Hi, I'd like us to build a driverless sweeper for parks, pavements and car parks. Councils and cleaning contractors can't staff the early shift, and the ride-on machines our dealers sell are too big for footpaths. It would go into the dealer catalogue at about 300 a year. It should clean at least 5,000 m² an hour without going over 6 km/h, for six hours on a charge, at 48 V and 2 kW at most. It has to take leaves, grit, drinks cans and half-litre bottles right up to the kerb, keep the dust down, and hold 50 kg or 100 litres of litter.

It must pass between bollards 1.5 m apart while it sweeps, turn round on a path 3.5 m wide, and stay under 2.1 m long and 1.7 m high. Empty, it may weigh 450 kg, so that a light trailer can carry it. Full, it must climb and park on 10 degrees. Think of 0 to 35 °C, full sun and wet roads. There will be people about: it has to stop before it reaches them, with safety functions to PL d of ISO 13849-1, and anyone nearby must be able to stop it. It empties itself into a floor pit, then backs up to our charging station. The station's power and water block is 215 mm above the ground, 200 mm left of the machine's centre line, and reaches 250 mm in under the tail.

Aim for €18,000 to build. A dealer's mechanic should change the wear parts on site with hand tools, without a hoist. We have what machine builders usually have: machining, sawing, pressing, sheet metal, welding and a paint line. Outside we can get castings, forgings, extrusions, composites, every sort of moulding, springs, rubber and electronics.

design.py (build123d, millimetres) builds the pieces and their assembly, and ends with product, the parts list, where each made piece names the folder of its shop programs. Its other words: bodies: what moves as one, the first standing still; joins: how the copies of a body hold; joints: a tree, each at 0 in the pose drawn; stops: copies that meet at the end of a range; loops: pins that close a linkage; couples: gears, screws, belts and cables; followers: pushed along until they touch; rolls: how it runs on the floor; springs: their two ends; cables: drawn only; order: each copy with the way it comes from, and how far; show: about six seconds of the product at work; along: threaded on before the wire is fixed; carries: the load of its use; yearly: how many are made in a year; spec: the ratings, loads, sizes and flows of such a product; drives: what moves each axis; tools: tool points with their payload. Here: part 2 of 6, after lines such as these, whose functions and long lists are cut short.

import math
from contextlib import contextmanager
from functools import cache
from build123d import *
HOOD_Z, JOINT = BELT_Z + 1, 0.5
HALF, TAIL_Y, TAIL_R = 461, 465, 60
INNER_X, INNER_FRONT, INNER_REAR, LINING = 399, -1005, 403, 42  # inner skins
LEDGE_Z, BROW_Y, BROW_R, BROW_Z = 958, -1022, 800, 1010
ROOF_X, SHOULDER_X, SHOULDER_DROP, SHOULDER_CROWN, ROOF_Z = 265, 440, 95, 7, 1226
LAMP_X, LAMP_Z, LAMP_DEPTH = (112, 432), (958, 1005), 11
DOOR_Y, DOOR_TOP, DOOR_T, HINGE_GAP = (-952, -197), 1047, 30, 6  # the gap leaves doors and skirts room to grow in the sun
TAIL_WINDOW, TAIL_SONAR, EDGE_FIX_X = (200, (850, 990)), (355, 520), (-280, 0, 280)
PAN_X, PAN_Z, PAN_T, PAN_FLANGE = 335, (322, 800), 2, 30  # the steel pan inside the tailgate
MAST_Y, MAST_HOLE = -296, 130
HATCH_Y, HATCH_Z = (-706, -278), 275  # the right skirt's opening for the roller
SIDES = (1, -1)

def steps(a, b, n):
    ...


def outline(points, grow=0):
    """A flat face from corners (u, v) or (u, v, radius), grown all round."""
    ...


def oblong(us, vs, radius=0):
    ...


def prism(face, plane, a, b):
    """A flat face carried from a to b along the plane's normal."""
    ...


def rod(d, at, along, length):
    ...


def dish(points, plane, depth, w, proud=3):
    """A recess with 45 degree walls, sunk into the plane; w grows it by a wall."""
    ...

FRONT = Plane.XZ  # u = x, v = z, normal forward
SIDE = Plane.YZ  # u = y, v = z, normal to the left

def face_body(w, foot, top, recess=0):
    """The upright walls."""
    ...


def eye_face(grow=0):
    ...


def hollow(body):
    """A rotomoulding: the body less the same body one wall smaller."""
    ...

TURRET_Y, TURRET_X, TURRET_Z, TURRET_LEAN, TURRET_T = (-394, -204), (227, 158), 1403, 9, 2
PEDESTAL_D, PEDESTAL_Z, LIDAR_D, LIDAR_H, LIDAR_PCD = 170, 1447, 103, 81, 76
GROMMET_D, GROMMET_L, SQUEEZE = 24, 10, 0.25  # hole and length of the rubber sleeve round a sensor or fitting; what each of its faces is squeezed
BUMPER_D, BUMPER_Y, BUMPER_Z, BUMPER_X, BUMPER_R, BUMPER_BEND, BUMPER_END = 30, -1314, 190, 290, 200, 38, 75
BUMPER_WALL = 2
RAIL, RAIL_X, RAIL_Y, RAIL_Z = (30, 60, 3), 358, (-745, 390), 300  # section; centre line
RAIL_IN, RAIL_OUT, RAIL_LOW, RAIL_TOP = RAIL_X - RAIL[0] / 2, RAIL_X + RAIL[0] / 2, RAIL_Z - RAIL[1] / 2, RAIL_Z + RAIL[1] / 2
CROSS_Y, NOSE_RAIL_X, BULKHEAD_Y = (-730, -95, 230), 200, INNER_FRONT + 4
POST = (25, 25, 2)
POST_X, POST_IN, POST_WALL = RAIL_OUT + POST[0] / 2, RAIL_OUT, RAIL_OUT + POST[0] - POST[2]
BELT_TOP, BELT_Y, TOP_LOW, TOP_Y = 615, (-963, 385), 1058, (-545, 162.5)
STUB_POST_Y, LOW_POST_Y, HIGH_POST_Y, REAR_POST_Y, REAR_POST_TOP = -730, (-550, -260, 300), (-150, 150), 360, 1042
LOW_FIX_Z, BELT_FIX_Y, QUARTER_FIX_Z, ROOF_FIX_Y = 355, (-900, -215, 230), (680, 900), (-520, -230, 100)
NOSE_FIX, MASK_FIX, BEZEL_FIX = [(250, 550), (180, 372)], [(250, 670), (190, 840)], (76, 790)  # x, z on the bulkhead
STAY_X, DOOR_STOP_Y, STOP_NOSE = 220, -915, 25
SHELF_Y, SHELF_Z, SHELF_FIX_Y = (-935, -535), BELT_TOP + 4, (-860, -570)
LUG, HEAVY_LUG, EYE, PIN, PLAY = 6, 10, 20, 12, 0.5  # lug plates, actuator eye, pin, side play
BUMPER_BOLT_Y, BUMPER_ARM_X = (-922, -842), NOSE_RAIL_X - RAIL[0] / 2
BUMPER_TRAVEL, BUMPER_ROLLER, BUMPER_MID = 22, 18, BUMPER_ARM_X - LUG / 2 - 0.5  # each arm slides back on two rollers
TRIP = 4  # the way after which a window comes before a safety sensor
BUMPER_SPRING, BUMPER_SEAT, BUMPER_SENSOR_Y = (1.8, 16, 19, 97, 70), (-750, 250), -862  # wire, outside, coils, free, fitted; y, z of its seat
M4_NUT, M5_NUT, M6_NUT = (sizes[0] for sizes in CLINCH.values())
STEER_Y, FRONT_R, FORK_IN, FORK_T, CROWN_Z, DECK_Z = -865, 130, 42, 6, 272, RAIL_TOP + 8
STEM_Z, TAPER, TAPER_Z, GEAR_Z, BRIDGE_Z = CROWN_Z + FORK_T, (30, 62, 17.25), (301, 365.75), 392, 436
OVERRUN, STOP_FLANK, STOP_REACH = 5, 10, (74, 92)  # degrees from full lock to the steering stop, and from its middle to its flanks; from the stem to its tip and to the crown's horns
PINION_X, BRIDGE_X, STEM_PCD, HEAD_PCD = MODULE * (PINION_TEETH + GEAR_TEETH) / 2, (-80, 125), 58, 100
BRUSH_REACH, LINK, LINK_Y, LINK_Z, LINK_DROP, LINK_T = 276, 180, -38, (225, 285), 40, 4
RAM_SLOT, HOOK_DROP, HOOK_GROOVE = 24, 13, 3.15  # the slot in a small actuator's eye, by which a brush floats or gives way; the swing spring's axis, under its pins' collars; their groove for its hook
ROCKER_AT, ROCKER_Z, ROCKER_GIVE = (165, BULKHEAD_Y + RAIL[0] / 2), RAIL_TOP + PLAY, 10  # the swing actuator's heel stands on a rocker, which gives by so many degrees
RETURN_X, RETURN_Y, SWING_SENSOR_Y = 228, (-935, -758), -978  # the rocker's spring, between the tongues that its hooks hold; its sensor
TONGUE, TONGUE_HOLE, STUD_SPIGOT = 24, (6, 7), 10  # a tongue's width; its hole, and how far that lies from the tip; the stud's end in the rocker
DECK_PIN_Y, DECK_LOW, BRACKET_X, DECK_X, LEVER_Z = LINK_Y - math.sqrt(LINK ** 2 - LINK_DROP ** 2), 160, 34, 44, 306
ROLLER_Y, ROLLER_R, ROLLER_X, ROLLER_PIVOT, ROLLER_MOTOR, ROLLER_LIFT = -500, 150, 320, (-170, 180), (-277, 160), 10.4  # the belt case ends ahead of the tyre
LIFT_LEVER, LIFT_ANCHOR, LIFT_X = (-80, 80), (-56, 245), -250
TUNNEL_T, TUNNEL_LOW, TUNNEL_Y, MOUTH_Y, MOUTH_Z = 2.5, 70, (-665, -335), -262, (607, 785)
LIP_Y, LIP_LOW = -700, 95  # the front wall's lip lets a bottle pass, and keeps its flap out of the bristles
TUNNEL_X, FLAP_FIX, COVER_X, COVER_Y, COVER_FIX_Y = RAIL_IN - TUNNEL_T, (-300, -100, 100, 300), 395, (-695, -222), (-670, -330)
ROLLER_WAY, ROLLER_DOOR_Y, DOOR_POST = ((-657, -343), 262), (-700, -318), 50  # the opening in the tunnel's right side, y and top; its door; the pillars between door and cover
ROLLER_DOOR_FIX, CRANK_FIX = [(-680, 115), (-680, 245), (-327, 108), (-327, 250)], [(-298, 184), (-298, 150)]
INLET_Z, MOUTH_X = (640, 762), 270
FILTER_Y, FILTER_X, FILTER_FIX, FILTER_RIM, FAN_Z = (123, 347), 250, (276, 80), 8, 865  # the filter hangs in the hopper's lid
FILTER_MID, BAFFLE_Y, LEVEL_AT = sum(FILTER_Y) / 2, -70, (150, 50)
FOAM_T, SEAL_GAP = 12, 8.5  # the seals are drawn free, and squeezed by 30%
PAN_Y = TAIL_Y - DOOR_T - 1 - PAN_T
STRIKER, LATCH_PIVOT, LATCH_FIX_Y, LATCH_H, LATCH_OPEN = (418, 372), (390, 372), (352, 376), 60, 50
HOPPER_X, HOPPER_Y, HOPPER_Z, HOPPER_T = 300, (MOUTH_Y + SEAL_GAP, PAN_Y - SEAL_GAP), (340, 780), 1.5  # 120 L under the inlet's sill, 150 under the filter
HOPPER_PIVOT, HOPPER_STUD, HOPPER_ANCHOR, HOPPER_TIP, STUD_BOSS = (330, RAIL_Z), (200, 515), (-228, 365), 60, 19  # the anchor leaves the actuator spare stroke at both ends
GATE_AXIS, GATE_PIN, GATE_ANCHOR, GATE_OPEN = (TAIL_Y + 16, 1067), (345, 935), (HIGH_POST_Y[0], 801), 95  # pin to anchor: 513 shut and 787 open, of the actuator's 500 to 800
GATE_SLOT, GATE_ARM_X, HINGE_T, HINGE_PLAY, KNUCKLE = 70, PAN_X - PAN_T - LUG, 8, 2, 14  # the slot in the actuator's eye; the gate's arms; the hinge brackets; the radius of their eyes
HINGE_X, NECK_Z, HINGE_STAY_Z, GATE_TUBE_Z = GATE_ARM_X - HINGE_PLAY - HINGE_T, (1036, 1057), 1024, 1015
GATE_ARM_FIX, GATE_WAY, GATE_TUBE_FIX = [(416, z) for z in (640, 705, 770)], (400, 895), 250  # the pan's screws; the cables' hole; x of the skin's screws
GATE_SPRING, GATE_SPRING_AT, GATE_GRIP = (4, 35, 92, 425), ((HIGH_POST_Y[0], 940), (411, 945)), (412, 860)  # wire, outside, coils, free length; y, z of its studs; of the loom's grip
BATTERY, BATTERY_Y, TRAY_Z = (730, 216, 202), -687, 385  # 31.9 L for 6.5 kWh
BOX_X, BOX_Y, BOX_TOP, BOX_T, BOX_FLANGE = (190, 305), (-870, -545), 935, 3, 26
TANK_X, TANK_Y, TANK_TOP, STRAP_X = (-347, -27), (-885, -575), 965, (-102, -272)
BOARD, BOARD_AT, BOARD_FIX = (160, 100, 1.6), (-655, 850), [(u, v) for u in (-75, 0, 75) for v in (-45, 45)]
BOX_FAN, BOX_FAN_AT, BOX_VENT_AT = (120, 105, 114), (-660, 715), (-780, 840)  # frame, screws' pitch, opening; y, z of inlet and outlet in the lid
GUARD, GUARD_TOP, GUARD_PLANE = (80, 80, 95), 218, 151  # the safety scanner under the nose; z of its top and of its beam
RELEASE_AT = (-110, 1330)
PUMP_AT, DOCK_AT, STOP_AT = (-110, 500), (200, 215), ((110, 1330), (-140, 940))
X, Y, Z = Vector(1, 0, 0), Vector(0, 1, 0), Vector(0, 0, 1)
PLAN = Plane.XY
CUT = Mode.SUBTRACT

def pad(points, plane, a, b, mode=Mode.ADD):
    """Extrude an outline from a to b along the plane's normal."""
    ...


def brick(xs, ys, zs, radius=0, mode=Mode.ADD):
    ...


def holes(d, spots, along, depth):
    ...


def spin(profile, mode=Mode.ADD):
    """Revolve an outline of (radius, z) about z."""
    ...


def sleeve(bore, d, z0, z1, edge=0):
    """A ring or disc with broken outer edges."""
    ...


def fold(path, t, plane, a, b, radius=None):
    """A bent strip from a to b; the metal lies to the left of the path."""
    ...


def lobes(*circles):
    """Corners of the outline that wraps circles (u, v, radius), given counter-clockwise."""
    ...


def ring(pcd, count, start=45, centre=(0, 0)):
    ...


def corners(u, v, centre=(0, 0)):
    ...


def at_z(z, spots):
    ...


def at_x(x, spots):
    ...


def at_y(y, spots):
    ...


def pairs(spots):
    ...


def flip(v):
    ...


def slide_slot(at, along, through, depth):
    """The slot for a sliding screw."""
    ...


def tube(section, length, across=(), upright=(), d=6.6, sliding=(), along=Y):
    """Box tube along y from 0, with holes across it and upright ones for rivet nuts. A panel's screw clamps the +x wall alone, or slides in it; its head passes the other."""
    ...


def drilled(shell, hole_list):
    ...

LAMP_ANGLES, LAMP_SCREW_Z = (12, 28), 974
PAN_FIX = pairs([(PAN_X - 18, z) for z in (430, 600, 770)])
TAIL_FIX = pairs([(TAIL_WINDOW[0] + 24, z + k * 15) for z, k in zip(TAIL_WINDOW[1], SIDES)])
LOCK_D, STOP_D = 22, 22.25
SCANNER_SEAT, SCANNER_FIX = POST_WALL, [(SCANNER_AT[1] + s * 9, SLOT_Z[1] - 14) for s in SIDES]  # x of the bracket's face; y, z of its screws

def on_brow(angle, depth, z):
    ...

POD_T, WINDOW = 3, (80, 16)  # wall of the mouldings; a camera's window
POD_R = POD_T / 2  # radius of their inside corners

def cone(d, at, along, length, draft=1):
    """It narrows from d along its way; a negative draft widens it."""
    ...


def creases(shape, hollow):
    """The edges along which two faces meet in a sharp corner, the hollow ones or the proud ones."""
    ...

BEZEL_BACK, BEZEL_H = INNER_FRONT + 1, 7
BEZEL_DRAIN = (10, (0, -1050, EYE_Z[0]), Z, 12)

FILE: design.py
def eye_cone(grow, draft):
    """The eye's outline, grown at the bezel's back and drafted from there forward."""
    return Solid.make_loft([eye_face(grow + run * math.tan(math.radians(draft))).moved(FRONT.offset(run - BEZEL_BACK).location).outer_wire() for run in (0, 150)], ruled=True)


@cache
def bezel_moulding():
    face = lambda w: face_body(w, HOOD_Z, LEDGE_Z)
    with BuildPart() as part:
        add(eye_cone(18, -2) & face(-BEZEL_H))
        add([face(-0.2), eye_cone(15, -2) & face(POD_T - BEZEL_H)], mode=CUT)
        add(eye_cone(-2.5, 1) & face(1 - BEZEL_H))
        add(eye_cone(-2.5 - POD_T, 1), mode=CUT)
        fillet(creases(part.part, hollow=True), POD_R)
        for x, z in pairs([BEZEL_FIX]):  # lugs
            add(prism(outline(lobes((x, z, 7), (x * 2, z, 7))), FRONT, -BEZEL_BACK, POD_T - BEZEL_BACK) & eye_cone(-4, 1))
            add(cone(7.5, (x, BEZEL_BACK, z), -Y, 13))
        add([cone(2.9, at, -Y, 13, 0.5) for at in at_y(BEZEL_BACK, pairs([BEZEL_FIX]))], mode=CUT)
    return part.part


def make_nose_bezel():
    return drilled(bezel_moulding(), [BEZEL_DRAIN])


LENS_T, LENS_Z = 3, (959, 998)
LENS_ANGLES = [math.degrees(math.asin(x / BROW_R)) for x in LAMP_X]


def lamp_ring(depths, zs, angles):
    """An arc of the brow, about the brow's own axis."""
    face = outline(oblong((BROW_R - depths[1], BROW_R - depths[0]), zs)).moved(FRONT.location)
    revolve(face.rotate(Axis.Z, angles[0] - 90), Axis.Z, angles[1] - angles[0])


def make_lamp_lens():
    with BuildPart() as part:
        lamp_ring((0, LENS_T), LENS_Z, LENS_ANGLES)
    return part.part


def make_lamp():
    with BuildPart() as part:
        lamp_ring((LENS_T, LAMP_DEPTH), (964, 985), (20 - 11, 20 + 11))
        for a in LAMP_ANGLES:
            at, way = on_brow(a, LAMP_DEPTH - 3, LAMP_SCREW_Z)
            holes(4.5, [at - Y * (BROW_Y + BROW_R)], way, 5)
            holes(8, [at - Y * (BROW_Y + BROW_R)], -way, 8)
    return part.part


TURRET_FACE = Plane((0, TURRET_Y[0], ROOF_Z), x_dir=X, z_dir=(0, ROOF_Z - TURRET_Z, TURRET_LEAN))
TURRET_H = TURRET_Z - ROOF_Z
PANE_TAPE, DISPLAY_WINDOW = 1, oblong((-145, 145), (25, 150), 8)  # the tape behind the pane, and the opening in the front plate


def turret_end(inset, rise=0):
    """Corners of a plate that fits inside the turret's shell, with the roof at v = 0; a leaning plate reaches further by rise."""
    (low, high), k = TURRET_X, math.hypot(TURRET_X[0] - TURRET_X[1], TURRET_H) / TURRET_H
    x = lambda v: low + (high - low) * v / TURRET_H - inset * k
    top = TURRET_H - inset
    return [(-x(1), 1 + rise, 2), (x(1), 1 + rise, 2), (x(top), top + rise, 3), (-x(top), top + rise, 3)]


def make_turret_shell():
    low, high = TURRET_X
    foot = ROOF_Z + TURRET_T * (low - high) / math.hypot(low - high, TURRET_H)
    low -= (low - high) * (foot - ROOF_Z) / TURRET_H
    with BuildPart() as part:
        fold([(low, foot), (high, TURRET_Z), (-high, TURRET_Z), (-low, foot)], TURRET_T, FRONT, -TURRET_Y[1], -TURRET_Y[0])
        pad(oblong((-300, 300), (-20, 300)), TURRET_FACE, 0, 50, CUT)
        holes(PEDESTAL_D - 30, [(0, MAST_Y, TURRET_Z)], -Z, 5)
    return part.part


def make_turret_front():
    with BuildPart() as part:
        pad(turret_end(TURRET_T + 0.05, 0.35), PLAN, 0, TURRET_T)
        pad(DISPLAY_WINDOW, PLAN, 0, TURRET_T, CUT)
    return part.part


def make_turret_back():
    with BuildPart() as part:
        pad(turret_end(TURRET_T + 0.05), PLAN, 0, TURRET_T)
        holes(STOP_D, [(x, z - ROOF_Z, 0) for x, z in (STOP_AT[0], RELEASE_AT)], Z, TURRET_T)
    return part.part


def make_pane_tape():
    """Double-sided acrylic foam tape: it seals the pane, and gives as that grows on the aluminium"""
    with BuildPart() as part:
        pad(turret_end(TURRET_T + 1.5), PLAN, 0, PANE_TAPE)
        pad(DISPLAY_WINDOW, PLAN, 0, PANE_TAPE, CUT)
    return part.part


def make_turret_pane():
    with BuildPart() as part:
        pad(turret_end(TURRET_T + 1.5), PLAN, 0, LENS_T)
    return part.part


PEDESTAL = [(0, 0), (PEDESTAL_D / 2 - 4, 0, 6), (PEDESTAL_D / 2, PEDESTAL_Z - TURRET_Z)]  # upside down, as it is spun
LIDAR_LEAD = (0, 38)


def make_pedestal():
    (_, _), (r, _, edge), (rim, h), t = *PEDESTAL, TURRET_T
    with BuildPart() as part:
        spin([(5, 0), (r, 0, edge), (rim, h), (rim - t, h), (r - t + 0.2, t, edge - t), (5, t)])
        holes(5.5, at_z(0, ring(LIDAR_PCD, 3, 90)), Z, t)
        holes(12, [(LIDAR_LEAD[0], -LIDAR_LEAD[1], 0)], Z, t)
    return part.part


CAM_T = 5


def make_lock_cam():
    with BuildPart() as part:
        pad(lobes((0, 0, 16), (0, 100, 9)), PLAN, 0, CAM_T)
        pad(oblong((-4.1, 4.1), (-4.1, 4.1), 0.5), PLAN, 0, CAM_T, CUT)
    return part.part


# ---------------------------------------------------------------- bumper
def bumper_bend(k):
    """The tube's centre line, a share k of the way round its bend."""
    a = k * math.radians(BUMPER_BEND)
    return Vector(BUMPER_X + BUMPER_R * math.sin(a), BUMPER_R * (1 - math.cos(a)))


BUMPER_WAY = X.rotate(Axis.Z, BUMPER_BEND)
BUMPER_TIP = bumper_bend(1) + BUMPER_WAY * BUMPER_END


def make_bumper_tube():
    bend, end = bumper_bend, BUMPER_TIP
    with BuildPart() as part:
        with BuildLine() as path:
            Line(flip(end), flip(bend(1)))
            ThreePointArc(flip(bend(1)), flip(bend(0.5)), flip(bend(0)))
            Line(flip(bend(0)), bend(0))
            ThreePointArc(bend(0), bend(0.5), bend(1))
            Line(bend(1), end)
        with BuildSketch(Plane(flip(end), z_dir=flip(bend(1)) - flip(end))):
            Circle(BUMPER_D / 2)
            Circle(BUMPER_D / 2 - BUMPER_WALL, mode=CUT)
        sweep(path=path.line)
    return part.part


def make_bumper_plate():
    y = BUMPER_Y + BUMPER_D / 2
    with BuildPart() as part:
        pad([(-255, y), (255, y), (225, y + 52, 12), (-225, y + 52, 12)], PLAN, BUMPER_Z, BUMPER_Z + 4)
    return part.part


def make_bumper_arm():
    """Slots for the rollers, a tang for the spring, and a window that comes before the sensor"""
    y, z, r = BUMPER_Y + BUMPER_D / 2, BUMPER_Z, BUMPER_ROLLER / 2
    front, rear, level = NOSE_CROSS_Y + 5, BUMPER_SEAT[0] - BUMPER_SPRING[4], BUMPER_SEAT[1]
    tang = [(rear, level - 5), (rear + 36, level - 5, 3), (rear + 36, level + 5, 3), (rear, level + 5)]
    with BuildPart() as part:
        pad([(y + 2, z), (y + 2, z - 14), (y + 130, z - 28, 60), (-878, z - 28, 40), (rear, 220, 30), *tang, (rear, RAIL_TOP - 6, 8), (front, RAIL_TOP - 6, 8), (front, 220, 20),
             (y + 75, 220, 6), (y + 60, z, 4)], SIDE, 0, LUG)
        for bolt in BUMPER_BOLT_Y:
            pad(oblong((bolt - BUMPER_TRAVEL - r, bolt + r), (RAIL_Z - r - 0.15, RAIL_Z + r + 0.15), r - 1), SIDE, 0, LUG, CUT)
        edge = BUMPER_SENSOR_Y - TRIP
        pad(oblong((edge - BUMPER_TRAVEL - 10, edge), (level - 12, level + 12), 3), SIDE, 0, LUG, CUT)
    return part.part


SEAT_T = 4


def make_bumper_seat():
    """It bears the spring and holds the sensor"""
    (y, z), x = BUMPER_SEAT, NOSE_RAIL_X
    with BuildPart() as part:
        fold([(BUMPER_MID - 14, y), (x, y), (x, BUMPER_SENSOR_Y - 18)], SEAT_T, PLAN, z - RAIL_LOW, RAIL_LOW - z)
        holes(8, [(BUMPER_MID, y, 0)], Y, SEAT_T)
        holes(12.3, [(x, BUMPER_SENSOR_Y, 0)], X, SEAT_T)
    return part.part


def coil(wire, outside, coils, free, fitted):
    """A coil spring as a plain tube."""
    with BuildPart() as part:
        sleeve(outside - 2 * wire, outside, 0, fitted)
    return part.part


def make_bumper_spring():
    return coil(*BUMPER_SPRING)


# ---------------------------------------------------------------- chassis and upper frame
def make_side_rail():
    with BuildPart() as part:
        add(tube(RAIL, RAIL_Y[1] - RAIL_Y[0], [HOPPER_PIVOT[0] - RAIL_Y[0]], [y - RAIL_Y[0] for y in COVER_FIX_Y + LATCH_FIX_Y], 20))
    return part.part


NOSE_CROSS_Y, CRUSH_D = BULKHEAD_Y + RAIL[0], 16


def make_cross_member():
    return tube(RAIL, 2 * RAIL_IN)


def make_nose_rail():
    return tube(RAIL, RAIL_Y[0] - NOSE_CROSS_Y, [y - NOSE_CROSS_Y for y in BUMPER_BOLT_Y], d=CRUSH_D + 0.25)


def make_crush_sleeve():
    with BuildPart() as part:
        sleeve(11, CRUSH_D, 0, RAIL[0])
    return part.part


def make_nose_member():
    half = NOSE_RAIL_X + RAIL[0] / 2
    with BuildPart() as part:
        add(tube(RAIL, 2 * half))
        holes(16.25, [(0, half + s * ROCKER_AT[0], RAIL[1] / 2) for s in SIDES], -Z, RAIL[1])
    return part.part


def make_lower_post():
    return tube(POST, BELT_TOP - POST[1] - RAIL_LOW, sliding=[LOW_FIX_Z - RAIL_LOW], along=Z)


def make_stub_post():
    """It ends under the battery's way out."""
    return tube(POST, LOW_FIX_Z + POST[1] - RAIL_LOW, sliding=[LOW_FIX_Z - RAIL_LOW], along=Z)


def make_belt_tube():
    """It meets the rear belt tube on the middle post: each of the two fits the mill."""
    y0 = BELT_Y[0]
    return tube(POST, LOW_POST_Y[1] - y0, upright=[y - y0 for y in SHELF_FIX_Y], sliding=[BELT_FIX_Y[0] - y0])


def make_rear_belt_tube():
    y0 = LOW_POST_Y[1]
    return tube(POST, BELT_Y[1] - y0, [BELT_FIX_Y[1] - y0], sliding=[BELT_FIX_Y[2] - y0])


def make_jamb_post():
    return tube(POST, TOP_LOW - BELT_TOP, [z - BELT_TOP for z in QUARTER_FIX_Z])


def make_upper_post():
    return tube(POST, TOP_LOW - BELT_TOP, sliding=[z - BELT_TOP for z in QUARTER_FIX_Z], along=Z)


def make_rear_post():
    return tube(POST, REAR_POST_TOP - BELT_TOP, sliding=[z - BELT_TOP for z in QUARTER_FIX_Z], along=Z)


def make_top_tube():
    front, middle, rear = (y - TOP_Y[0] for y in ROOF_FIX_Y)
    return tube(POST, TOP_Y[1] - TOP_Y[0], [middle], sliding=[front, rear])


def make_cross_tube():
    return tube(POST, 2 * POST_IN)


def make_stay():
    return tube(POST, BELT_Y[0] - BULKHEAD_Y)


def make_hinge_stay():
    return tube(POST, POST_IN - HINGE_X - HINGE_T)


def knuckle():
    """Corners of a tailgate hinge's eye, from its neck's lower edge round to the upper one."""
    (y, z), r, (low, top) = GATE_AXIS, KNUCKLE, NECK_Z
    return [(y + r, low, 25), (y + r, z + r, r), (y - r, z + r, r), (y - r, top, 2)]


def make_hinge_bracket():
    """It takes the hinge's pull to the roof's cross tube and its weight to the rear post, outside the hopper's sweep."""
    front, y, foot, (low, top) = HIGH_POST_Y[1] + POST[0] / 2, REAR_POST_Y, HINGE_STAY_Z - 18, NECK_Z
    with BuildPart() as part:
        pad([(front, TOP_LOW + POST[1] - 3), (front, TOP_LOW + 3), (y - 60, low, 40), (y - 20, foot, 8), (y + 20, foot, 8), (y + 38, low, 10), *knuckle(), (y + 30, top, 40)], SIDE, 0, HINGE_T)
        holes(PIN + 2, [(0, *GATE_AXIS)], X, HINGE_T)
    return part.part


def make_scanner_bracket():
    """It hangs from the belt tube and reaches through the nose."""
    (y, z), foot, top = SCANNER_FIX[1], BELT_Y[0], BELT_TOP - POST[1]
    with BuildPart() as part:
        pad([(foot + 20, top), (foot, top), (foot, z + 7, 4), (y - 6, z + 7, 3), (y - 6, z - 7, 3), (foot + 20, z - 7, 8)], SIDE, 0, LUG)
        holes(4, at_x(0, SCANNER_FIX), X, LUG)
    return part.part


AERIAL, AERIAL_AT = (80, 70, 20), (0, HIGH_POST_Y[1])
AERIAL_FIX, AERIAL_Z = [(0, AERIAL_AT[1] + s * (AERIAL[0] / 2 + 7)) for s in SIDES], TOP_LOW + POST[1] + 4


def make_aerial_plate():
    """The aerial's ground plane; only the plastic roof lies over it."""
    with BuildPart() as part:
        brick((-55, 55), (AERIAL_AT[1] - 58, AERIAL_AT[1] + 58), (AERIAL_Z - 4, AERIAL_Z), 8)
        holes(4, at_z(AERIAL_Z, AERIAL_FIX), -Z, 4)
    return part.part


MAST, MAST_TOP = (40, 2), PEDESTAL_Z - TURRET_T - LUG


def make_mast():
    with BuildPart() as part:
        sleeve(MAST[0] - 2 * MAST[1], MAST[0], 0, MAST_TOP - TOP_LOW - POST[1])
    return part.part


def make_mast_plate():
    with BuildPart() as part:
        sleeve(10, 110, 0, LUG)
        holes(5.5, at_z(0, ring(LIDAR_PCD, 3, -90)), Z, LUG)
        holes(12, [(*LIDAR_LEAD, 0)], Z, LUG)
    return part.part


NEAR_FIX = [(0, 700), (0, 868)]
PUMP_FIX = [(PUMP_AT[0] + s * 56, PUMP_AT[1]) for s in SIDES]
BULKHEAD_WAYS, WAY_D, WIDE_WAY_D = pairs([(190, 520)]) + [(0, 785)], 28, 48  # holes for cables
GUARD_FIX = pairs([(GUARD[0] / 2 + 9, GUARD_TOP - 18)])


def make_bulkhead():
    edge = [(62, GUARD_TOP - 36, 8), (62, RAIL_LOW + 5, 12), (215, RAIL_LOW + 5), (215, 400, 20), (290, 460, 20), (290, 720, 20), (200, 885, 20)]
    y = BULKHEAD_Y
    with BuildPart() as part:
        pad(edge + [(-p[0], *p[1:]) for p in edge[::-1]], FRONT, -y, 3 - y)
        pad(oblong((-75, 75), (350, 440), 20), FRONT, -y, 3 - y, CUT)
        pad(oblong((-150, 150), (560, 640), 20), FRONT, -y, 3 - y, CUT)
        holes(6.6, at_y(y, pairs(NOSE_FIX + MASK_FIX)), -Y, 3)
        holes(4.5, at_y(y, pairs([BEZEL_FIX]) + NEAR_FIX), -Y, 3)
        holes(4, at_y(y, PUMP_FIX), -Y, 3)
        holes(M5_NUT, at_y(y, GUARD_FIX), -Y, 3)
        holes(WAY_D, at_y(y, BULKHEAD_WAYS), -Y, 3)
    return part.part


BRIDGE_FIX = [(x, STEER_Y + s * 26) for x in (BRIDGE_X[0] - 20, BRIDGE_X[1] + 20) for s in SIDES]


def make_steering_deck():
    with BuildPart() as part:
        brick((-NOSE_RAIL_X - 6, NOSE_RAIL_X + 6), (STEER_Y - 90, STEER_Y + 85), (RAIL_TOP, DECK_Z), 10)
        holes(80.5, [(0, STEER_Y, RAIL_TOP)], Z, DECK_Z - RAIL_TOP)
        holes(8, at_z(RAIL_TOP, ring(HEAD_PCD, 4, centre=(0, STEER_Y))), Z, DECK_Z - RAIL_TOP)
        holes(6, at_z(RAIL_TOP, BRIDGE_FIX), Z, DECK_Z - RAIL_TOP)
    return part.part


def make_gear_guard():
    (x0, x1), y = BRIDGE_X, STEER_Y - 72
    with BuildPart() as part:
        fold([(x0, y + 29), (x0, y), (x1, y), (x1, y + 29)], TUNNEL_T, PLAN, DECK_Z, BRIDGE_Z)
    return part.part


AXLE_FIX = [(318, s * 36) for s in SIDES]


def make_axle_plate():
    with BuildPart() as part:
        brick((292, RAIL_OUT - 5), (-60, 60), (RAIL_LOW - 8, RAIL_LOW), 8)
        holes(11, at_z(RAIL_LOW, AXLE_FIX), -Z, 8)
    return part.part


def make_swing_lug():
    with BuildPart() as part:
        pad(lobes((0, 0, 15), (-3, 70, 3), (-15, 70, 3)), PLAN, 0, LUG)
        holes(16, [(0, 0, 0)], Z, LUG)
    return part.part


def lug(reach, foot, t=LUG):
    """An eye that stands reach off the face to which its foot is welded."""
    with BuildPart() as part:
        pad([(-foot / 2, -reach), (foot / 2, -reach), (13, 13, 12), (-13, 13, 12)], PLAN, 0, t)
        holes(PIN + 0.2, [(0, 0, 0)], Z, t)
    return part.part


def make_swing_anchor():
    """It holds the rocker's sensor."""
    return lug(RETURN_X - NOSE_RAIL_X - RAIL[0] / 2, 36)


def make_spring_lug():
    with BuildPart() as part:
        brick((-TONGUE / 2, TONGUE / 2), (RETURN_Y[1], CROSS_Y[0] + 10), (0, LUG), 2)
        holes(TONGUE_HOLE[0], [(0, RETURN_Y[1] + TONGUE_HOLE[1], 0)], Z, LUG)
    return part.part


def make_hopper_anchor():
    return lug(HOPPER_ANCHOR[1] - RAIL_TOP, 56, HEAVY_LUG)


def make_lift_anchor():
    (y, z), face = LIFT_ANCHOR, CROSS_Y[1] + RAIL[0] / 2
    with BuildPart() as part:
        pad([(face, RAIL_TOP - 8), (face, RAIL_LOW - 2), (y - 14, z + 12, 6), (y - 14, z - 14, 13), (y + 16, z - 14, 13), (y + 16, RAIL_TOP - 20, 10)], SIDE, 0, LUG)
        holes(PIN + 0.2, [(0, y, z)], X, LUG)
    return part.part


def make_roller_hanger():
    h = RAIL_LOW - ROLLER_PIVOT[1]
    with BuildPart() as part:
        pad([(-20, -20, 19), (20, -20, 19), (34, h), (-34, h)], PLAN, 0, LUG)
        holes(18, [(0, 0, 0)], Z, LUG)
    return part.part


def make_door_stop():
    x = HALF - DOOR_T - POST_X - 3
    with BuildPart() as part:
        pad([(-9, 0), (9, 0), (9, STOP_NOSE, 6), (x, STOP_NOSE, 1), (x, 2 * STOP_NOSE, 1), (-9, 2 * STOP_NOSE, 20)], FRONT, -HEAVY_LUG / 2, HEAVY_LUG / 2)
    return part.part


DOCK_FIX = [(DOCK_AT[0] + s * 66, DOCK_AT[1]) for s in SIDES]
DOCK_Y = CROSS_Y[2] + RAIL[0] / 2
TAIL_GUARD_X = -100  # the rear safety scanner, clear of the station's block
TAIL_GUARD_FIX = [(TAIL_GUARD_X + x, z) for x, z in GUARD_FIX]


def make_dock_plate():
    with BuildPart() as part:
        pad(oblong((TAIL_GUARD_X - 62, DOCK_AT[0] + 82), (DOCK_AT[1] - 35, RAIL_Z + 10), 8), FRONT, -DOCK_Y - 4, -DOCK_Y)
        holes(4, at_y(DOCK_Y, DOCK_FIX), Y, 4)
        holes(36, at_y(DOCK_Y, [DOCK_AT]), Y, 4)  # for the connector's leads
        holes(M5_NUT, at_y(DOCK_Y, TAIL_GUARD_FIX), Y, 4)
    return part.part


# ---------------------------------------------------------------- tunnel, filter box, hopper
FLAP_Z, LIP_FIX_Z, CHUTE_NOZZLE = TUNNEL_LOW + 10, LIP_LOW + 10, (-335, 565)
INNER_Y, INNER_FIX_Y = (LIP_Y + 3, TUNNEL_Y[1] - 3.5), (-640, -560, -440, -360)
INNER_MID = sum(INNER_Y) / 2


def tunnel_side(foot, ahead, behind):
    """foot: its lower edge, from the front on; ahead, behind: how far it stands past the tunnel's walls."""
    (front, back), tray = TUNNEL_Y, BATTERY_Y + BATTERY[1] / 2 + 7
    pad([*foot, (back + behind, TUNNEL_LOW, 6), (back + behind, 338 + 3 * (behind - 12), 20), (MOUTH_Y, 565, 20),
         (MOUTH_Y, MOUTH_Z[1]), (MOUTH_Y - 10, MOUTH_Z[1], 6), (-340, 720, 20), (tray, TRAY_Z + 15, 6), (tray, TRAY_Z, 2), (-800, TRAY_Z, 4), (-800, TRAY_Z - 10, 6), (-755, 340, 8), (front - ahead, 340, 10),
         (front - ahead, 170, 10), (LIP_Y - 10, 132, 10)], SIDE, 0, TUNNEL_T)
    holes(18, [(0, STUB_POST_Y, LOW_FIX_Z + 2)], X, TUNNEL_T)


STUB_SLOT = (ROLLER_Y - 20, ROLLER_Y + 24), 230  # y and top of the slot in which a stub rides


def make_left_tunnel_side():
    (y0, y1), top = STUB_SLOT
    with BuildPart() as part:
        tunnel_side([(LIP_Y - 10, TUNNEL_LOW, 6), (y0, TUNNEL_LOW, 4), (y0, top, 17), (y1, top, 17), (y1, TUNNEL_LOW, 4)], 12, 8)
        holes(5.5, [(0, y, FLAP_Z) for y in INNER_FIX_Y], X, TUNNEL_T)
        holes(8.5, [(0, *CHUTE_NOZZLE)], X, TUNNEL_T)
    return part.part


def make_right_tunnel_side():
    """The roller passes its opening, and the door's flap the wider part below."""
    (y0, y1), top = ROLLER_WAY
    sill, wall = FLAP_Z + 19, TUNNEL_Y[1] - TUNNEL_T
    with BuildPart() as part:
        tunnel_side([(LIP_Y - 10, sill, 4), (y0, sill, 6), (y0, top, 20), (y1, top, 20), (y1, sill, 2), (wall, sill, 1), (wall, TUNNEL_LOW, 1)], 27, 19)
        holes(M6_NUT, at_x(0, ROLLER_DOOR_FIX), X, TUNNEL_T)
    return part.part


def make_roller_door():
    ys, top = STUB_SLOT
    with BuildPart() as part:
        pad(oblong(ROLLER_DOOR_Y, (TUNNEL_LOW, RAIL_LOW - 2), 4), SIDE, 0, TUNNEL_T)
        pad(oblong(ys, (FLAP_Z + 14, top), 17), SIDE, 0, TUNNEL_T, CUT)
        holes(6.6, at_x(0, ROLLER_DOOR_FIX), X, TUNNEL_T)
        holes(5.5, [(0, y, FLAP_Z) for y in INNER_FIX_Y], X, TUNNEL_T)
    return part.part


def make_tunnel_front():
    """It rises at 54 degrees, the way that the roller throws."""
    y = TUNNEL_Y[0]
    with BuildPart() as part:
        fold([(MOUTH_Y - TUNNEL_T - 1.7, INLET_Z[1] + 6), (-330, 711), (y, 250), (y, 165), (LIP_Y, 127), (LIP_Y, LIP_LOW)], TUNNEL_T, SIDE, -TUNNEL_X, TUNNEL_X)
        holes(M5_NUT, [(x, LIP_Y, LIP_FIX_Z) for x in FLAP_FIX], Y, TUNNEL_T)
    return part.part


def make_tunnel_back():
    y = TUNNEL_Y[1]
    with BuildPart() as part:
        fold([(y, TUNNEL_LOW), (y, 340), (MOUTH_Y - TUNNEL_T, MOUTH_Z[0] - 7), (MOUTH_Y - TUNNEL_T, INLET_Z[0] - 3)], TUNNEL_T, SIDE, -TUNNEL_X, TUNNEL_X)
        holes(M5_NUT, [(x, y, FLAP_Z) for x in FLAP_FIX], -Y, TUNNEL_T)
    return part.part


def mouth(a, b, x, z0, z1):
    """A frame across the machine, with the inlet of the hopper."""
    pad(oblong((-x, x), (z0, z1)), FRONT, -b, -a)
    pad(oblong((-MOUTH_X, MOUTH_X), INLET_Z, 12), FRONT, -b, -a, CUT)


def make_mouth_plate():
    with BuildPart() as part:
        mouth(MOUTH_Y - TUNNEL_T, MOUTH_Y, TUNNEL_X, *MOUTH_Z)
    return part.part


def make_mouth_gasket():
    with BuildPart() as part:
        mouth(MOUTH_Y, MOUTH_Y + FOAM_T, MOUTH_X + 20, INLET_Z[0] - 20, INLET_Z[1] + 16)
    return part.part


FILTER_Z, FILTER_SCREWS = HOPPER_Z[1], corners(*FILTER_FIX, (0, FILTER_MID))
FAN_AT, SHAKER_AT, SHAKER_WAY, SHAKER_WAY_D = (20, FILTER_MID), (-140, FILTER_MID), (-140, FILTER_MID + 60), 12
FAN_FIX, SHAKER_FIX = corners(86, 86, FAN_AT), [(SHAKER_AT[0] + s * 46, FILTER_MID) for s in SIDES]
HOOD_LOW, HOOD_X, HOOD_Y, HOOD_T = FILTER_Z + FILTER_RIM, FILTER_X + 4, (FILTER_Y[0] - 8, FILTER_Y[1] + 8), 3
BOBBIN, BOBBIN_AT, RIM_X = 20, pairs([(228, FILTER_MID)]), FILTER_FIX[0] + 16

BOBBIN_Z = FAN_Z - HOOD_T - BOBBIN


def make_filter_hood():
    low, x, t, (y0, y1) = HOOD_LOW, HOOD_X, HOOD_T, HOOD_Y
    with BuildPart() as part:
        fold([(RIM_X, low + t), (x, low + t), (x, FAN_Z), (-x, FAN_Z), (-x, low + t), (-RIM_X, low + t)], t, FRONT, -y1, -y0, 4)
        holes(6.6, at_z(low, FILTER_SCREWS), Z, t)
        holes(6.6, at_z(FAN_Z, BOBBIN_AT), -Z, t)
        holes(120, [(*FAN_AT, FAN_Z)], -Z, t)
        holes(SHAKER_WAY_D, [(*SHAKER_WAY, FAN_Z)], -Z, t)
        holes(M4_NUT, at_z(FAN_Z, FAN_FIX), -Z, t)
    return part.part


def make_shaker_bar():
    """It lies on the pleats and hangs on two rubber bobbins, so that the shaker beats the filter alone."""
    x, t = BOBBIN_AT[0][0], 3
    half = [(x - 26, HOOD_LOW), (x - 26, BOBBIN_Z - t), (x + 12, BOBBIN_Z - t)]
    with BuildPart() as part:
        fold([(-u, v) for u, v in half[::-1]] + half, t, FRONT, -FILTER_MID - 15, 15 - FILTER_MID)
        holes(6.6, at_z(BOBBIN_Z, BOBBIN_AT), -Z, t)
        holes(4, at_z(HOOD_LOW, SHAKER_FIX), Z, t)
    return part.part


def make_hood_end():
    x, top = HOOD_X - HOOD_T - 0.1, FAN_Z - HOOD_T - 0.1
    with BuildPart() as part:
        pad([(-x, HOOD_LOW), (x, HOOD_LOW), (x, top, 4), (-x, top, 4)], FRONT, -HOOD_T, 0)
    return part.part


def flap(length, fixings, low, t, wear=0):
    """A strip that stands on v = 0 at its row of screws; slots let it down as it wears."""
    with BuildPart() as part:
        pad(oblong((-length / 2, length / 2), (low, 10 + 0.9 * wear), 3), PLAN, 0, t)
        for u in fixings:
            if wear:
                pad(oblong((u - 2.75, u + 2.75), (-2.75, wear + 2.75), 2.75), PLAN, 0, t, CUT)
            else:
                holes(5.5, [(u, 0, 0)], Z, t)
    return part.part


SIDE_FIX, RUBBER_T, STRIP_T, FLAP_GAP, FLAP_WEAR = (-200, -130, 130, 200), 4, 3, 3, 8  # the chamber's flaps end FLAP_GAP over the road
FINGERS, FINGER_T, FINGER_GAP = 9, 1.5, 35
COVER_L, COVER_MID = COVER_Y[1] - COVER_Y[0], sum(COVER_Y) / 2
INNER_FIX = [y - INNER_MID for y in INNER_FIX_Y]


def make_cross_flap():
    return flap(2 * TUNNEL_X - 2, FLAP_FIX, FLAP_GAP - FLAP_Z, RUBBER_T, FLAP_WEAR)


def make_front_flap():
    """Leaves pass under it, and an empty can folds its thin fingers back."""
    x, low = TUNNEL_X - 1, FINGER_GAP - LIP_FIX_Z
    with BuildPart() as part:
        pad(oblong((-x, x), (low, 10)), PLAN, 0, FINGER_T)
        for u in steps(-x, x, FINGERS + 1)[1:-1]:
            brick((u - 1.5, u + 1.5), (low, -12), (0, FINGER_T), 0, CUT)
        holes(5.5, [(u, 0, 0) for u in FLAP_FIX], Z, FINGER_T)
    return part.part


def make_cross_strip():
    return flap(2 * TUNNEL_X - 30, FLAP_FIX, -10, STRIP_T)


def make_inner_flap():
    return flap(INNER_Y[1] - INNER_Y[0], INNER_FIX, FLAP_GAP - FLAP_Z, RUBBER_T, FLAP_WEAR)


def make_inner_strip():
    with BuildPart() as part:
        pad(oblong((INNER_Y[0] + 10 - INNER_MID, INNER_Y[1] - 8 - INNER_MID), (-10, 10), 3), PLAN, 0, STRIP_T)
        holes(5, [(u, 0, 0) for u in INNER_FIX], Z, STRIP_T)
    return part.part


def make_side_flap():
    return flap(COVER_L, SIDE_FIX, 28 - FLAP_Z, RUBBER_T)


def make_side_strip():
    return flap(COVER_L - 20, SIDE_FIX, -10, STRIP_T)


def cover_holes(x):
    holes(M5_NUT, [(x, COVER_MID + y, FLAP_Z) for y in SIDE_FIX], X, TUNNEL_T)
    holes(10, [(x, y, FLAP_Z) for y in INNER_FIX_Y], X, TUNNEL_T)  # for the key that sets the inner flap


def make_left_cover():
    """It shuts the belt case."""
    with BuildPart() as part:
        fold([(COVER_X + TUNNEL_T, TUNNEL_LOW), (COVER_X + TUNNEL_T, RAIL_LOW - 1), (RAIL_IN + 3, RAIL_LOW - 1)], TUNNEL_T, FRONT, -COVER_Y[1], -COVER_Y[0])
        holes(6.6, [(RAIL_X, y, RAIL_LOW) for y in COVER_FIX_Y], -Z, 5)
        cover_holes(COVER_X)
    return part.part


RIGHT_COVER_X = RAIL_IN + TUNNEL_T + DOOR_POST


def make_right_cover():
    """It shuts the skirt's opening, and comes off from outside."""
    front, rear, top, tail = HATCH_Y[0] + HINGE_GAP, HATCH_Y[1] - HINGE_GAP, RAIL_LOW - 2, FLAP_Z + 22
    with BuildPart() as part:
        pad([(front, TUNNEL_LOW, 4), (COVER_Y[1], TUNNEL_LOW, 4), (COVER_Y[1], tail, 6), (rear, tail, 6), (rear, top, 8), (front, top, 8)], SIDE, 0, TUNNEL_T)
        holes(6.6, at_x(0, ROLLER_DOOR_FIX), X, TUNNEL_T)
        cover_holes(0)
    return part.part


def make_hopper_tub():
    (y0, y1), (z0, z1), x, t = HOPPER_Y, HOPPER_Z, HOPPER_X, HOPPER_T
    with BuildPart() as part:
        fold([(-x, z1), (-x, z0), (x, z0), (x, z1)], t, FRONT, -y1, -y0 - t)
    return part.part


def make_hopper_front():
    with BuildPart() as part:
        mouth(HOPPER_Y[0], HOPPER_Y[0] + HOPPER_T, HOPPER_X, *HOPPER_Z)
    return part.part


def make_hopper_lid():
    (y0, y1), z, x, t = HOPPER_Y, HOPPER_Z[1], HOPPER_X - HOPPER_T, HOPPER_T
    with BuildPart() as part:
        fold([(x, z - 20), (x, z), (-x, z), (-x, z - 20)], t, FRONT, -y1, -y0 - t)
        brick((-FILTER_X - 2, FILTER_X + 2), (FILTER_Y[0] - 2, FILTER_Y[1] + 2), (z - t, z), 3, CUT)
        holes(M6_NUT, at_z(z, FILTER_SCREWS), -Z, t)
        holes(GROMMET_D, [(*LEVEL_AT, z)], -Z, t)
    return part.part


def make_hopper_baffle():
    """It turns what is thrown in down, ahead of level sensor and filter."""
    y, z, x = BAFFLE_Y, HOPPER_Z[1] - 2 * HOPPER_T, HOPPER_X - 4 * HOPPER_T
    with BuildPart() as part:
        fold([(y - 25, z), (y, z), (y + 60, z - 75)], HOPPER_T, SIDE, -x, x)
    return part.part


def make_hopper_cheek():
    with BuildPart() as part:
        pad(lobes((*HOPPER_PIVOT, 28), (HOPPER_PIVOT[0] + 10, 430, 20), (*HOPPER_STUD, 36)), SIDE, 0, LUG)
        holes(32.3, [(0, *HOPPER_PIVOT)], X, LUG)
    return part.part


BOSS_PLAY = 2  # to the rail, and under the pin's head and clip together; it takes up what tub and frame stray
BOSS_L = RAIL_IN - HOPPER_X - LUG - BOSS_PLAY


def boss_profile(bore):
    return [(bore / 2, -LUG), (15.5, -LUG), (16, 0.5 - LUG), (16, 0), (20, 0), (20, BOSS_L - 0.5), (19.5, BOSS_L), (bore / 2, BOSS_L)]


def make_hopper_boss():
    """Both bosses are reamed in line once the hopper is welded."""
    with BuildPart() as part:
        spin(boss_profile(23))
    return part.part


def make_gate_arm():
    """Hinge, actuator and pan meet on it, so that the plastic skin carries only itself."""
    (y, z), back, (low, top) = GATE_PIN, PAN_Y + PAN_T, NECK_Z
    edge, foot, rim = back - PAN_FLANGE, GATE_ARM_FIX[0][1] - 20, PAN_Z[1] + 5
    with BuildPart() as part:
        pad([(edge, foot, 4), (back - 5, foot, 4), (back - 5, rim, 10), (back, rim + 25, 10), (back, low, 3), *knuckle(), (edge, top, 10), (y - 17, z, 20), (edge, rim, 60)], SIDE, 0, LUG)
        holes(10.2, [(0, *GATE_AXIS)], X, LUG)
        holes(PIN + 0.2, [(0, y, z)], X, LUG)
        holes(WAY_D, [(0, *GATE_WAY)], X, LUG)
        holes(6, at_x(0, GATE_ARM_FIX), X, LUG)
    return part.part


def make_gate_tube():
    """It ties the arms, and brings the actuator's turn to the left one."""
    return tube(POST, 2 * GATE_ARM_X, [GATE_ARM_X + GATE_TUBE_FIX], sliding=[GATE_ARM_X - GATE_TUBE_FIX])


GATE_SPRING_FITTED, SPRING_STUD = round(math.dist(*GATE_SPRING_AT) - PIN, 2), (POST_IN - GATE_ARM_X - LUG) / 2


def make_gate_spring():
    return coil(*GATE_SPRING, GATE_SPRING_FITTED)


def make_spring_stud():
    """The gate spring's hook lies in its groove."""
    r, z, w = PIN / 2, SPRING_STUD, 4.15 / 2
    with BuildPart() as part:
        spin([(0, 0), (9, 0), (9, 2), (r, 2), (r, z - w), (r - 1.5, z - w), (r - 1.5, z + w), (r, z + w), (r, z + 6.2), (r - 0.8, z + 7), (0, z + 7)])
    return part.part


def panel_holes(spots, y, t):
    """A plate on the tailgate is clamped on the right and slides on the left."""
    for x, z in spots:
        if x < 0:
            holes(6.6, [(x, y, z)], Y, t)
        else:
            slide_slot((x, y, z), X, Y, t)


def make_gate_pan():
    """The hopper's rear wall: its flanges carry the seal's load to the two strikers."""
    (z0, z1), x, t, back = PAN_Z, PAN_X, PAN_T, PAN_Y + PAN_T
    edge, relief_cut = back - PAN_FLANGE, 2 * t + 1
    with BuildPart() as part:
        fold([(edge, z0), (back, z0), (back, z1), (edge, z1)], t, SIDE, 1 - GATE_ARM_X, GATE_ARM_X - 1)
        fold([(x, edge), (x, back), (-x, back), (-x, edge)], t, PLAN, z0 + relief_cut, z1 - relief_cut)
        panel_holes(PAN_FIX, PAN_Y, t)
        for s in SIDES:
            holes(6.6, at_x(s * x, GATE_ARM_FIX), X * -s, t)
    return part.part


def make_striker():
    with BuildPart() as part:
        sleeve(0, PIN, 0, 12)
    return part.part


TAIL_T, TAIL_CAMERA, LOUVRE_AT = 2, (-50, 960), (FAN_AT[0] + 41, FAN_Z + 40)


def make_tail_panel():
    """It shuts the tailgate's window, and carries stop button, camera and the fan's louvre."""
    (x, (z0, z1)), y, (u, v) = TAIL_WINDOW, TAIL_Y + 1, LOUVRE_AT
    with BuildPart() as part:
        pad(oblong((-x - 42, x + 42), (z0 - 18, z1 + 18), 12), FRONT, -y - TAIL_T, -y)
        panel_holes(TAIL_FIX, y, TAIL_T)
        holes(STOP_D, at_y(y, STOP_AT[1:]), Y, TAIL_T)
        holes(GROMMET_D, at_y(y, [TAIL_CAMERA]), Y, TAIL_T)
        for k in range(-3, 4):
            pad(oblong((u + 11 * k - 4, u + 11 * k + 4), (v - 40, v + 40), 4), FRONT, -y - TAIL_T, -y, CUT)
    return part.part


# ---------------------------------------------------------------- battery tray, shelf, electrical box, tank
BATTERY_FIX = pairs([(x, -763) for x in (80, 150)])  # from below, behind the steering deck


def make_battery_tray():
    y0, y1, z = BATTERY_Y - BATTERY[1] / 2 - 5, BATTERY_Y + BATTERY[1] / 2 + 5, TRAY_Z - 3
    with BuildPart() as part:
        fold([(y0, z + 30), (y0, z), (y1, z), (y1, z + 30)], 3, SIDE, -TUNNEL_X, TUNNEL_X)
        holes(6.6, at_z(z, BATTERY_FIX), Z, 3)
    return part.part


# cased units: name, size, place of the middle, whether the ears lie along the second coordinate
ON_SHELF = {"Traction controller": ((150, 100, 55), (25, -640), True), "Roller driver": ((120, 70, 40), (140, -630), True), "Contactor": ((60, 55, 70), (5, -790), True),
            "Converter": ((120, 70, 40), (140, -800), True), "Distributor": ((150, 44, 45), (70, -810), True),
            "Main fuse": ((60, 30, 30), (215, -905), False), "Isolator": ((60, 46, 60), (315, -903), False)}
IN_BOX = {"Computer": ((150, 110, 60), (-805, 812), True), "Safety relay": ((70, 45, 60), (-810, 685), False),
          "Brush driver": ((120, 60, 35), (-655, 750), False), "Steering driver": ((120, 60, 35), (-655, 680), False)}
SHELF_WAYS = [(15, -885, WIDE_WAY_D), (92, -562.5, WAY_D)]  # cable holes: x, y, diameter
PANEL_AT, ENTRIES, ENTRY_PITCH = (230, -710), (3, 13), 20
ENTRY_FIX = [(PANEL_AT[0], PANEL_AT[1] + s * 143) for s in SIDES]
STANDOFFS = [(BOX_X[0], BOARD_AT[0] + u, BOARD_AT[1] + v) for u, v in BOARD_FIX]
BOARD_PLUGS = {"J1": (-55, 35), "J2": (0, -34), "J3": (50, 35), "J4": (0, 35), "J5": (28, 35)}  # supply, actuators, switched loads, signals, end switches
BOX_FIX, LID_FIX = [(280, BOX_Y[0] + 30), (280, BOX_Y[1] - 30)], [(y, z) for y in (BOX_Y[0] + 30, BOX_Y[1] - 30) for z in (SHELF_Z + 18, BOX_TOP - 18)]
STRAP_FIX = [(x, y) for x in STRAP_X for y in (TANK_Y[0] - 16, TANK_Y[1] + 16)]


def ears(size, centre, upright):
    reach = size[0] / 2 + 7
    return [(centre[0] + s * reach * (not upright), centre[1] + s * reach * upright) for s in SIDES]


SHELF_FIX, WALL_FIX = ([p for sizes in units.values() for p in ears(*sizes)] for units in (ON_SHELF, IN_BOX))


def make_shelf():
    (y0, y1), z = SHELF_Y, SHELF_Z
    with BuildPart() as part:
        fold([(y1, z - 30), (y1, z), (y0, z), (y0, z - 30)], 3, SIDE, 8 - POST_IN, POST_IN - 8, 4)
        brick((2 - INNER_X, INNER_X - 2), (y0 + 45, y1 - 15), (z - 3, z), 6)
        holes(6.6, at_z(z, pairs([(POST_X, y) for y in SHELF_FIX_Y])), -Z, 3)
        holes(M4_NUT, at_z(z, SHELF_FIX + BOX_FIX + STRAP_FIX), -Z, 3)
        add([rod(d, (x, y, z), -Z, 3) for x, y, d in SHELF_WAYS], mode=CUT)
    return part.part


def make_electrical_box():
    (x0, x1), (y0, y1), z0, z1, t = BOX_X, BOX_Y, SHELF_Z, BOX_TOP, BOX_T
    with BuildPart() as part:
        fold([(x1, z1 - BOX_FLANGE), (x1, z1), (x0, z1), (x0, z0), (x1, z0), (x1, z0 + BOX_FLANGE)], t, FRONT, -y1, -y0, 4)
        holes(4.5, at_z(z0, BOX_FIX), Z, t)
        holes(10, at_z(z1, BOX_FIX), -Z, t)  # for the driver
        holes(M4_NUT, at_x(x0, WALL_FIX), X, t)
        holes(M4_NUT, at_x(x1, LID_FIX), -X, t)
        holes(4.2, STANDOFFS, X, t)
        holes(M4_NUT, at_z(z1, ENTRY_FIX), -Z, t)
        brick((PANEL_AT[0] - 27, PANEL_AT[0] + 27), (PANEL_AT[1] - 130, PANEL_AT[1] + 130), (z1 - t, z1), 6, CUT)
    return part.part


def make_box_end():
    """Its tongue comes level with the flanges, for the lid's gasket."""
    (x0, x1), inset, z0, z1 = BOX_X, BOX_T + 0.1, SHELF_Z, BOX_TOP
    with BuildPart() as part:
        pad(oblong((x0 + inset, x1 - inset), (z0 + inset, z1 - inset), 4), FRONT, -BOX_T, 0)
        brick((x1 - 10, x1), (0, BOX_T), (z0 + BOX_FLANGE + 0.1, z1 - BOX_FLANGE - 0.1))
    return part.part


LID_Z, LID_GAP, LID_GASKET = (HOOD_Z, BOX_TOP - 7), 2, 3  # the gasket is drawn free
BOX_FAN_FIX = [p for at in (BOX_FAN_AT, BOX_VENT_AT) for p in corners(BOX_FAN[1] / 2, BOX_FAN[1] / 2, at)]


def make_box_gasket():
    (y0, y1), x = BOX_Y, BOX_X[1] + LID_GAP
    with BuildPart() as part:
        pad(oblong(BOX_Y, LID_Z, 4), SIDE, x - LID_GASKET, x)
        pad(oblong((y0 + 12, y1 - 12), (SHELF_Z + BOX_FLANGE, BOX_TOP - BOX_FLANGE), 4), SIDE, x - LID_GASKET, x, CUT)
        holes(4.5, at_x(x, LID_FIX), -X, LID_GASKET)
    return part.part


def make_box_lid():
    x = BOX_X[1] + LID_GAP
    with BuildPart() as part:
        pad(oblong(BOX_Y, LID_Z, 4), SIDE, x, x + 2)
        holes(4.5, at_x(x, LID_FIX), X, 2)
        holes(BOX_FAN[2], at_x(x, (BOX_FAN_AT, BOX_VENT_AT)), X, 2)
        holes(M4_NUT, at_x(x, BOX_FAN_FIX), X, 2)
    return part.part


def make_io_board():
    with BuildPart() as part:
        brick((-BOARD[0] / 2, BOARD[0] / 2), (-BOARD[1] / 2, BOARD[1] / 2), (0, BOARD[2]))
        holes(3.2, at_z(0, BOARD_FIX), Z, BOARD[2])
    return part.part


TANK_R, STRAP_Z, STRAP, STRAP_R, STRAP_FOOT = 20, TANK_TOP - 5, (1.5, 25), 3, 26
TANK_FILL, TANK_FLOAT, TANK_OUT = (-190, -660, TANK_TOP), (-190, -790, TANK_TOP), (-190, TANK_Y[0], SHELF_Z + 36)
TANK_HOLES = [(GROMMET_D, Vector(at) + out, -out, 16) for at, out in ((TANK_FILL, Z), (TANK_FLOAT, Z), (TANK_OUT, -Y))]


def tank_body(w):
    (x0, x1), (y0, y1) = TANK_X, TANK_Y
    with BuildPart() as part:
        brick((x0 + w, x1 - w), (y0 + w, y1 - w), (SHELF_Z + w, TANK_TOP - w))
        fillet(part.edges(), TANK_R - w)
        for plane in (FRONT.offset(-y0), Plane((x0 + x1, y1, 0), -X, Y)):  # stiffening panels
            add(dish(oblong((x0 + 70, x1 - 70), (SHELF_Z + 70, TANK_TOP - 70), 25), plane, 8, w), mode=CUT)
        for x in STRAP_X:
            groove = [(x - 12.6, STRAP_Z), (x + 12.6, STRAP_Z), (x + 22, STRAP_Z + 15), (x - 22, STRAP_Z + 15)]
            add(prism(outline(groove, w), FRONT, -y1 - 1, 1 - y0), mode=CUT)
    return part.part


def make_water_tank():
    return drilled(hollow(tank_body), TANK_HOLES)


def make_tank_strap():
    (y0, y1), z = TANK_Y, SHELF_Z
    with BuildPart() as part:
        fold([(y0 - STRAP_FOOT, z), (y0, z), (y0, STRAP_Z), (y1, STRAP_Z), (y1, z), (y1 + STRAP_FOOT, z)], STRAP[0], SIDE, -STRAP[1] / 2, STRAP[1] / 2, STRAP_R)
        holes(4.5, [(0, y, z) for _, y in STRAP_FIX[:2]], Z, 1.5)
    return part.part


# ---------------------------------------------------------------- pins, made about z with the head's underside on z = 0
CLIP = {12: (9, 18.5, 1.1), 16: (12, 23, 1.3)}  # DIN 6799 by pin: groove, outside, thickness
CENTRE_HOLE = (1.5, 2.6)  # radius, depth


def grooved(d, grip, start=0):
    """The profile of a shank with a groove for its clip, grip past z = 0."""
    r, (groove, _, t) = d / 2 - 0.03, CLIP[d]
    return [(r, start), (r, grip), (groove / 2, grip), (groove / 2, grip + t + 0.2), (r, grip + t + 0.2), (r, grip + t + 2.7), (r - 0.8, grip + t + 3.5), (0, grip + t + 3.5)]


def centre_hole(z):
    """For the lathe's tailstock."""
    r, depth = CENTRE_HOLE
    spin([(0, z - depth), (r, z), (0, z)], CUT)


def headed_pin(d, grip):
    shank = grooved(d, grip)
    with BuildPart() as part:
        spin([(0, -4), (d / 2 + 2.5, -4), (d / 2 + 3, -3.5), (d / 2 + 3, 0), *shank])
        if grip > 4 * d:
            centre_hole(shank[-1][1])
    return part.part


CLEVIS_GRIP, BRACKET_GRIP, DECK_GRIP = LUG + EYE + 2 * PLAY, 2 * (BRACKET_X + 1 + LINK_T) + PLAY, 2 * DECK_X + PLAY
HOPPER_SHANK = RAIL_OUT - HOPPER_X + PLAY  # from the head, which stands clear of the boss, to the washer on the rail's outer face
SWING_GRIP, HOPPER_GRIP, ANCHOR_GRIP = RAIL[1] + 2 * LUG + PLAY, RAIL_OUT - HOPPER_X + 3 + BOSS_PLAY, HEAVY_LUG + EYE + 2 * PLAY


def make_clevis_pin():
    return headed_pin(PIN, CLEVIS_GRIP)


def hook_post(start, way):
    """The profile of a post from start on, up (1) or down (-1), with a groove for the swing spring's hook."""
    r, z, w = PIN / 2 - 0.03, HOOK_DROP + 4, HOOK_GROOVE / 2
    return [(u, start + way * v) for u, v in [(r, z - w), (r - 1.5, z - w), (r - 1.5, z + w), (r, z + w), (r, z + 11.2), (r - 0.8, z + 12), (0, z + 12)]]


def make_spring_pin():
    """A clevis pin whose collar goes on into that post."""
    r = PIN / 2
    with BuildPart() as part:
        spin([*hook_post(0, -1)[::-1], (r - 0.03, -4), (r + 3, -4), (r + 3, 0), *grooved(PIN, CLEVIS_GRIP)])
    return part.part


def make_rocker_stud():
    """Its spigot is welded into the rocker; it holds the actuator's eye with a clip, and goes on into that post."""
    grip, r = EYE + 2 * PLAY, STUD_SPIGOT / 2
    with BuildPart() as part:
        spin([(0, -LUG), (r - 0.8, -LUG), (r, 0.8 - LUG), (r, 0), *grooved(PIN, grip)[:5], *hook_post(grip, 1)])
    return part.part


def make_anchor_pin():
    return headed_pin(PIN, ANCHOR_GRIP)


def make_bracket_pin():
    return headed_pin(PIN, BRACKET_GRIP)


def make_deck_pin():
    return headed_pin(PIN, DECK_GRIP)


def make_swing_pin():
    return headed_pin(16, SWING_GRIP)


ROCKER_GRIP = RAIL[1] + LUG + 3 * PLAY


def make_rocker_pin():
    return headed_pin(16, ROCKER_GRIP)


def make_hopper_pin():
    end = grooved(16, HOPPER_GRIP, HOPPER_SHANK)
    with BuildPart() as part:
        spin([(0, -4), (14, -4), (14.5, -3.5), (14.5, 0), (9.97, 0), (9.97, HOPPER_SHANK - 0.8), (9.17, HOPPER_SHANK), *end])
        centre_hole(end[-1][1])
    return part.part


def make_gate_stud():
    with BuildPart() as part:
        spin([(0, -STUD_BOSS), (9, -STUD_BOSS), (9, 0), *grooved(PIN, EYE + 2 * PLAY)])
    return part.part


def make_hopper_stud():
    """Tapped M10 for a shoulder screw."""
    with BuildPart() as part:
        sleeve(10, 24, -STUD_BOSS, 0, 1)
    return part.part


def make_roller_pin():
    with BuildPart() as part:
        spin([(4.25, -3), (11.5, -3), (12, -2.5), (12, 0), (7.97, 0), (7.97, LUG + 1), (7.47, LUG + 1.5), (4.25, LUG + 1.5)])
    return part.part


def spacer(length):
    with BuildPart() as part:
        sleeve(PIN + 0.3, 18, 0, length)
    return part.part


BRACKET_SPACER, DECK_SPACER = BRACKET_X - 4 - EYE / 2 - PLAY, BRACKET_X + 1 - EYE / 2 - PLAY


def make_bracket_spacer():
    return spacer(BRACKET_SPACER)


def make_deck_spacer():
    return spacer(DECK_SPACER)


# ---------------------------------------------------------------- steering, about the stem's axis
def keyway(width, floor, z0, z1, mode=CUT, top=40):
    """A round-ended slot or key along z, on the +x side."""
    pad(oblong((-width / 2, width / 2), (z0, z1), width / 2), SIDE, floor, top, mode)


def make_steering_stop():
    """It stands on the cross member behind the fork; both flanks point at the stem."""
    tip, foot, slope = STOP_REACH[0], CROSS_Y[0] - RAIL[0] / 2 - STEER_Y, math.tan(math.radians(STOP_FLANK))
    with BuildPart() as part:
        pad([(-tip * slope, tip, 2), (tip * slope, tip, 2), (foot * slope, foot), (-foot * slope, foot)], PLAN, RAIL_LOW, RAIL_LOW + HEAVY_LUG)
    return part.part
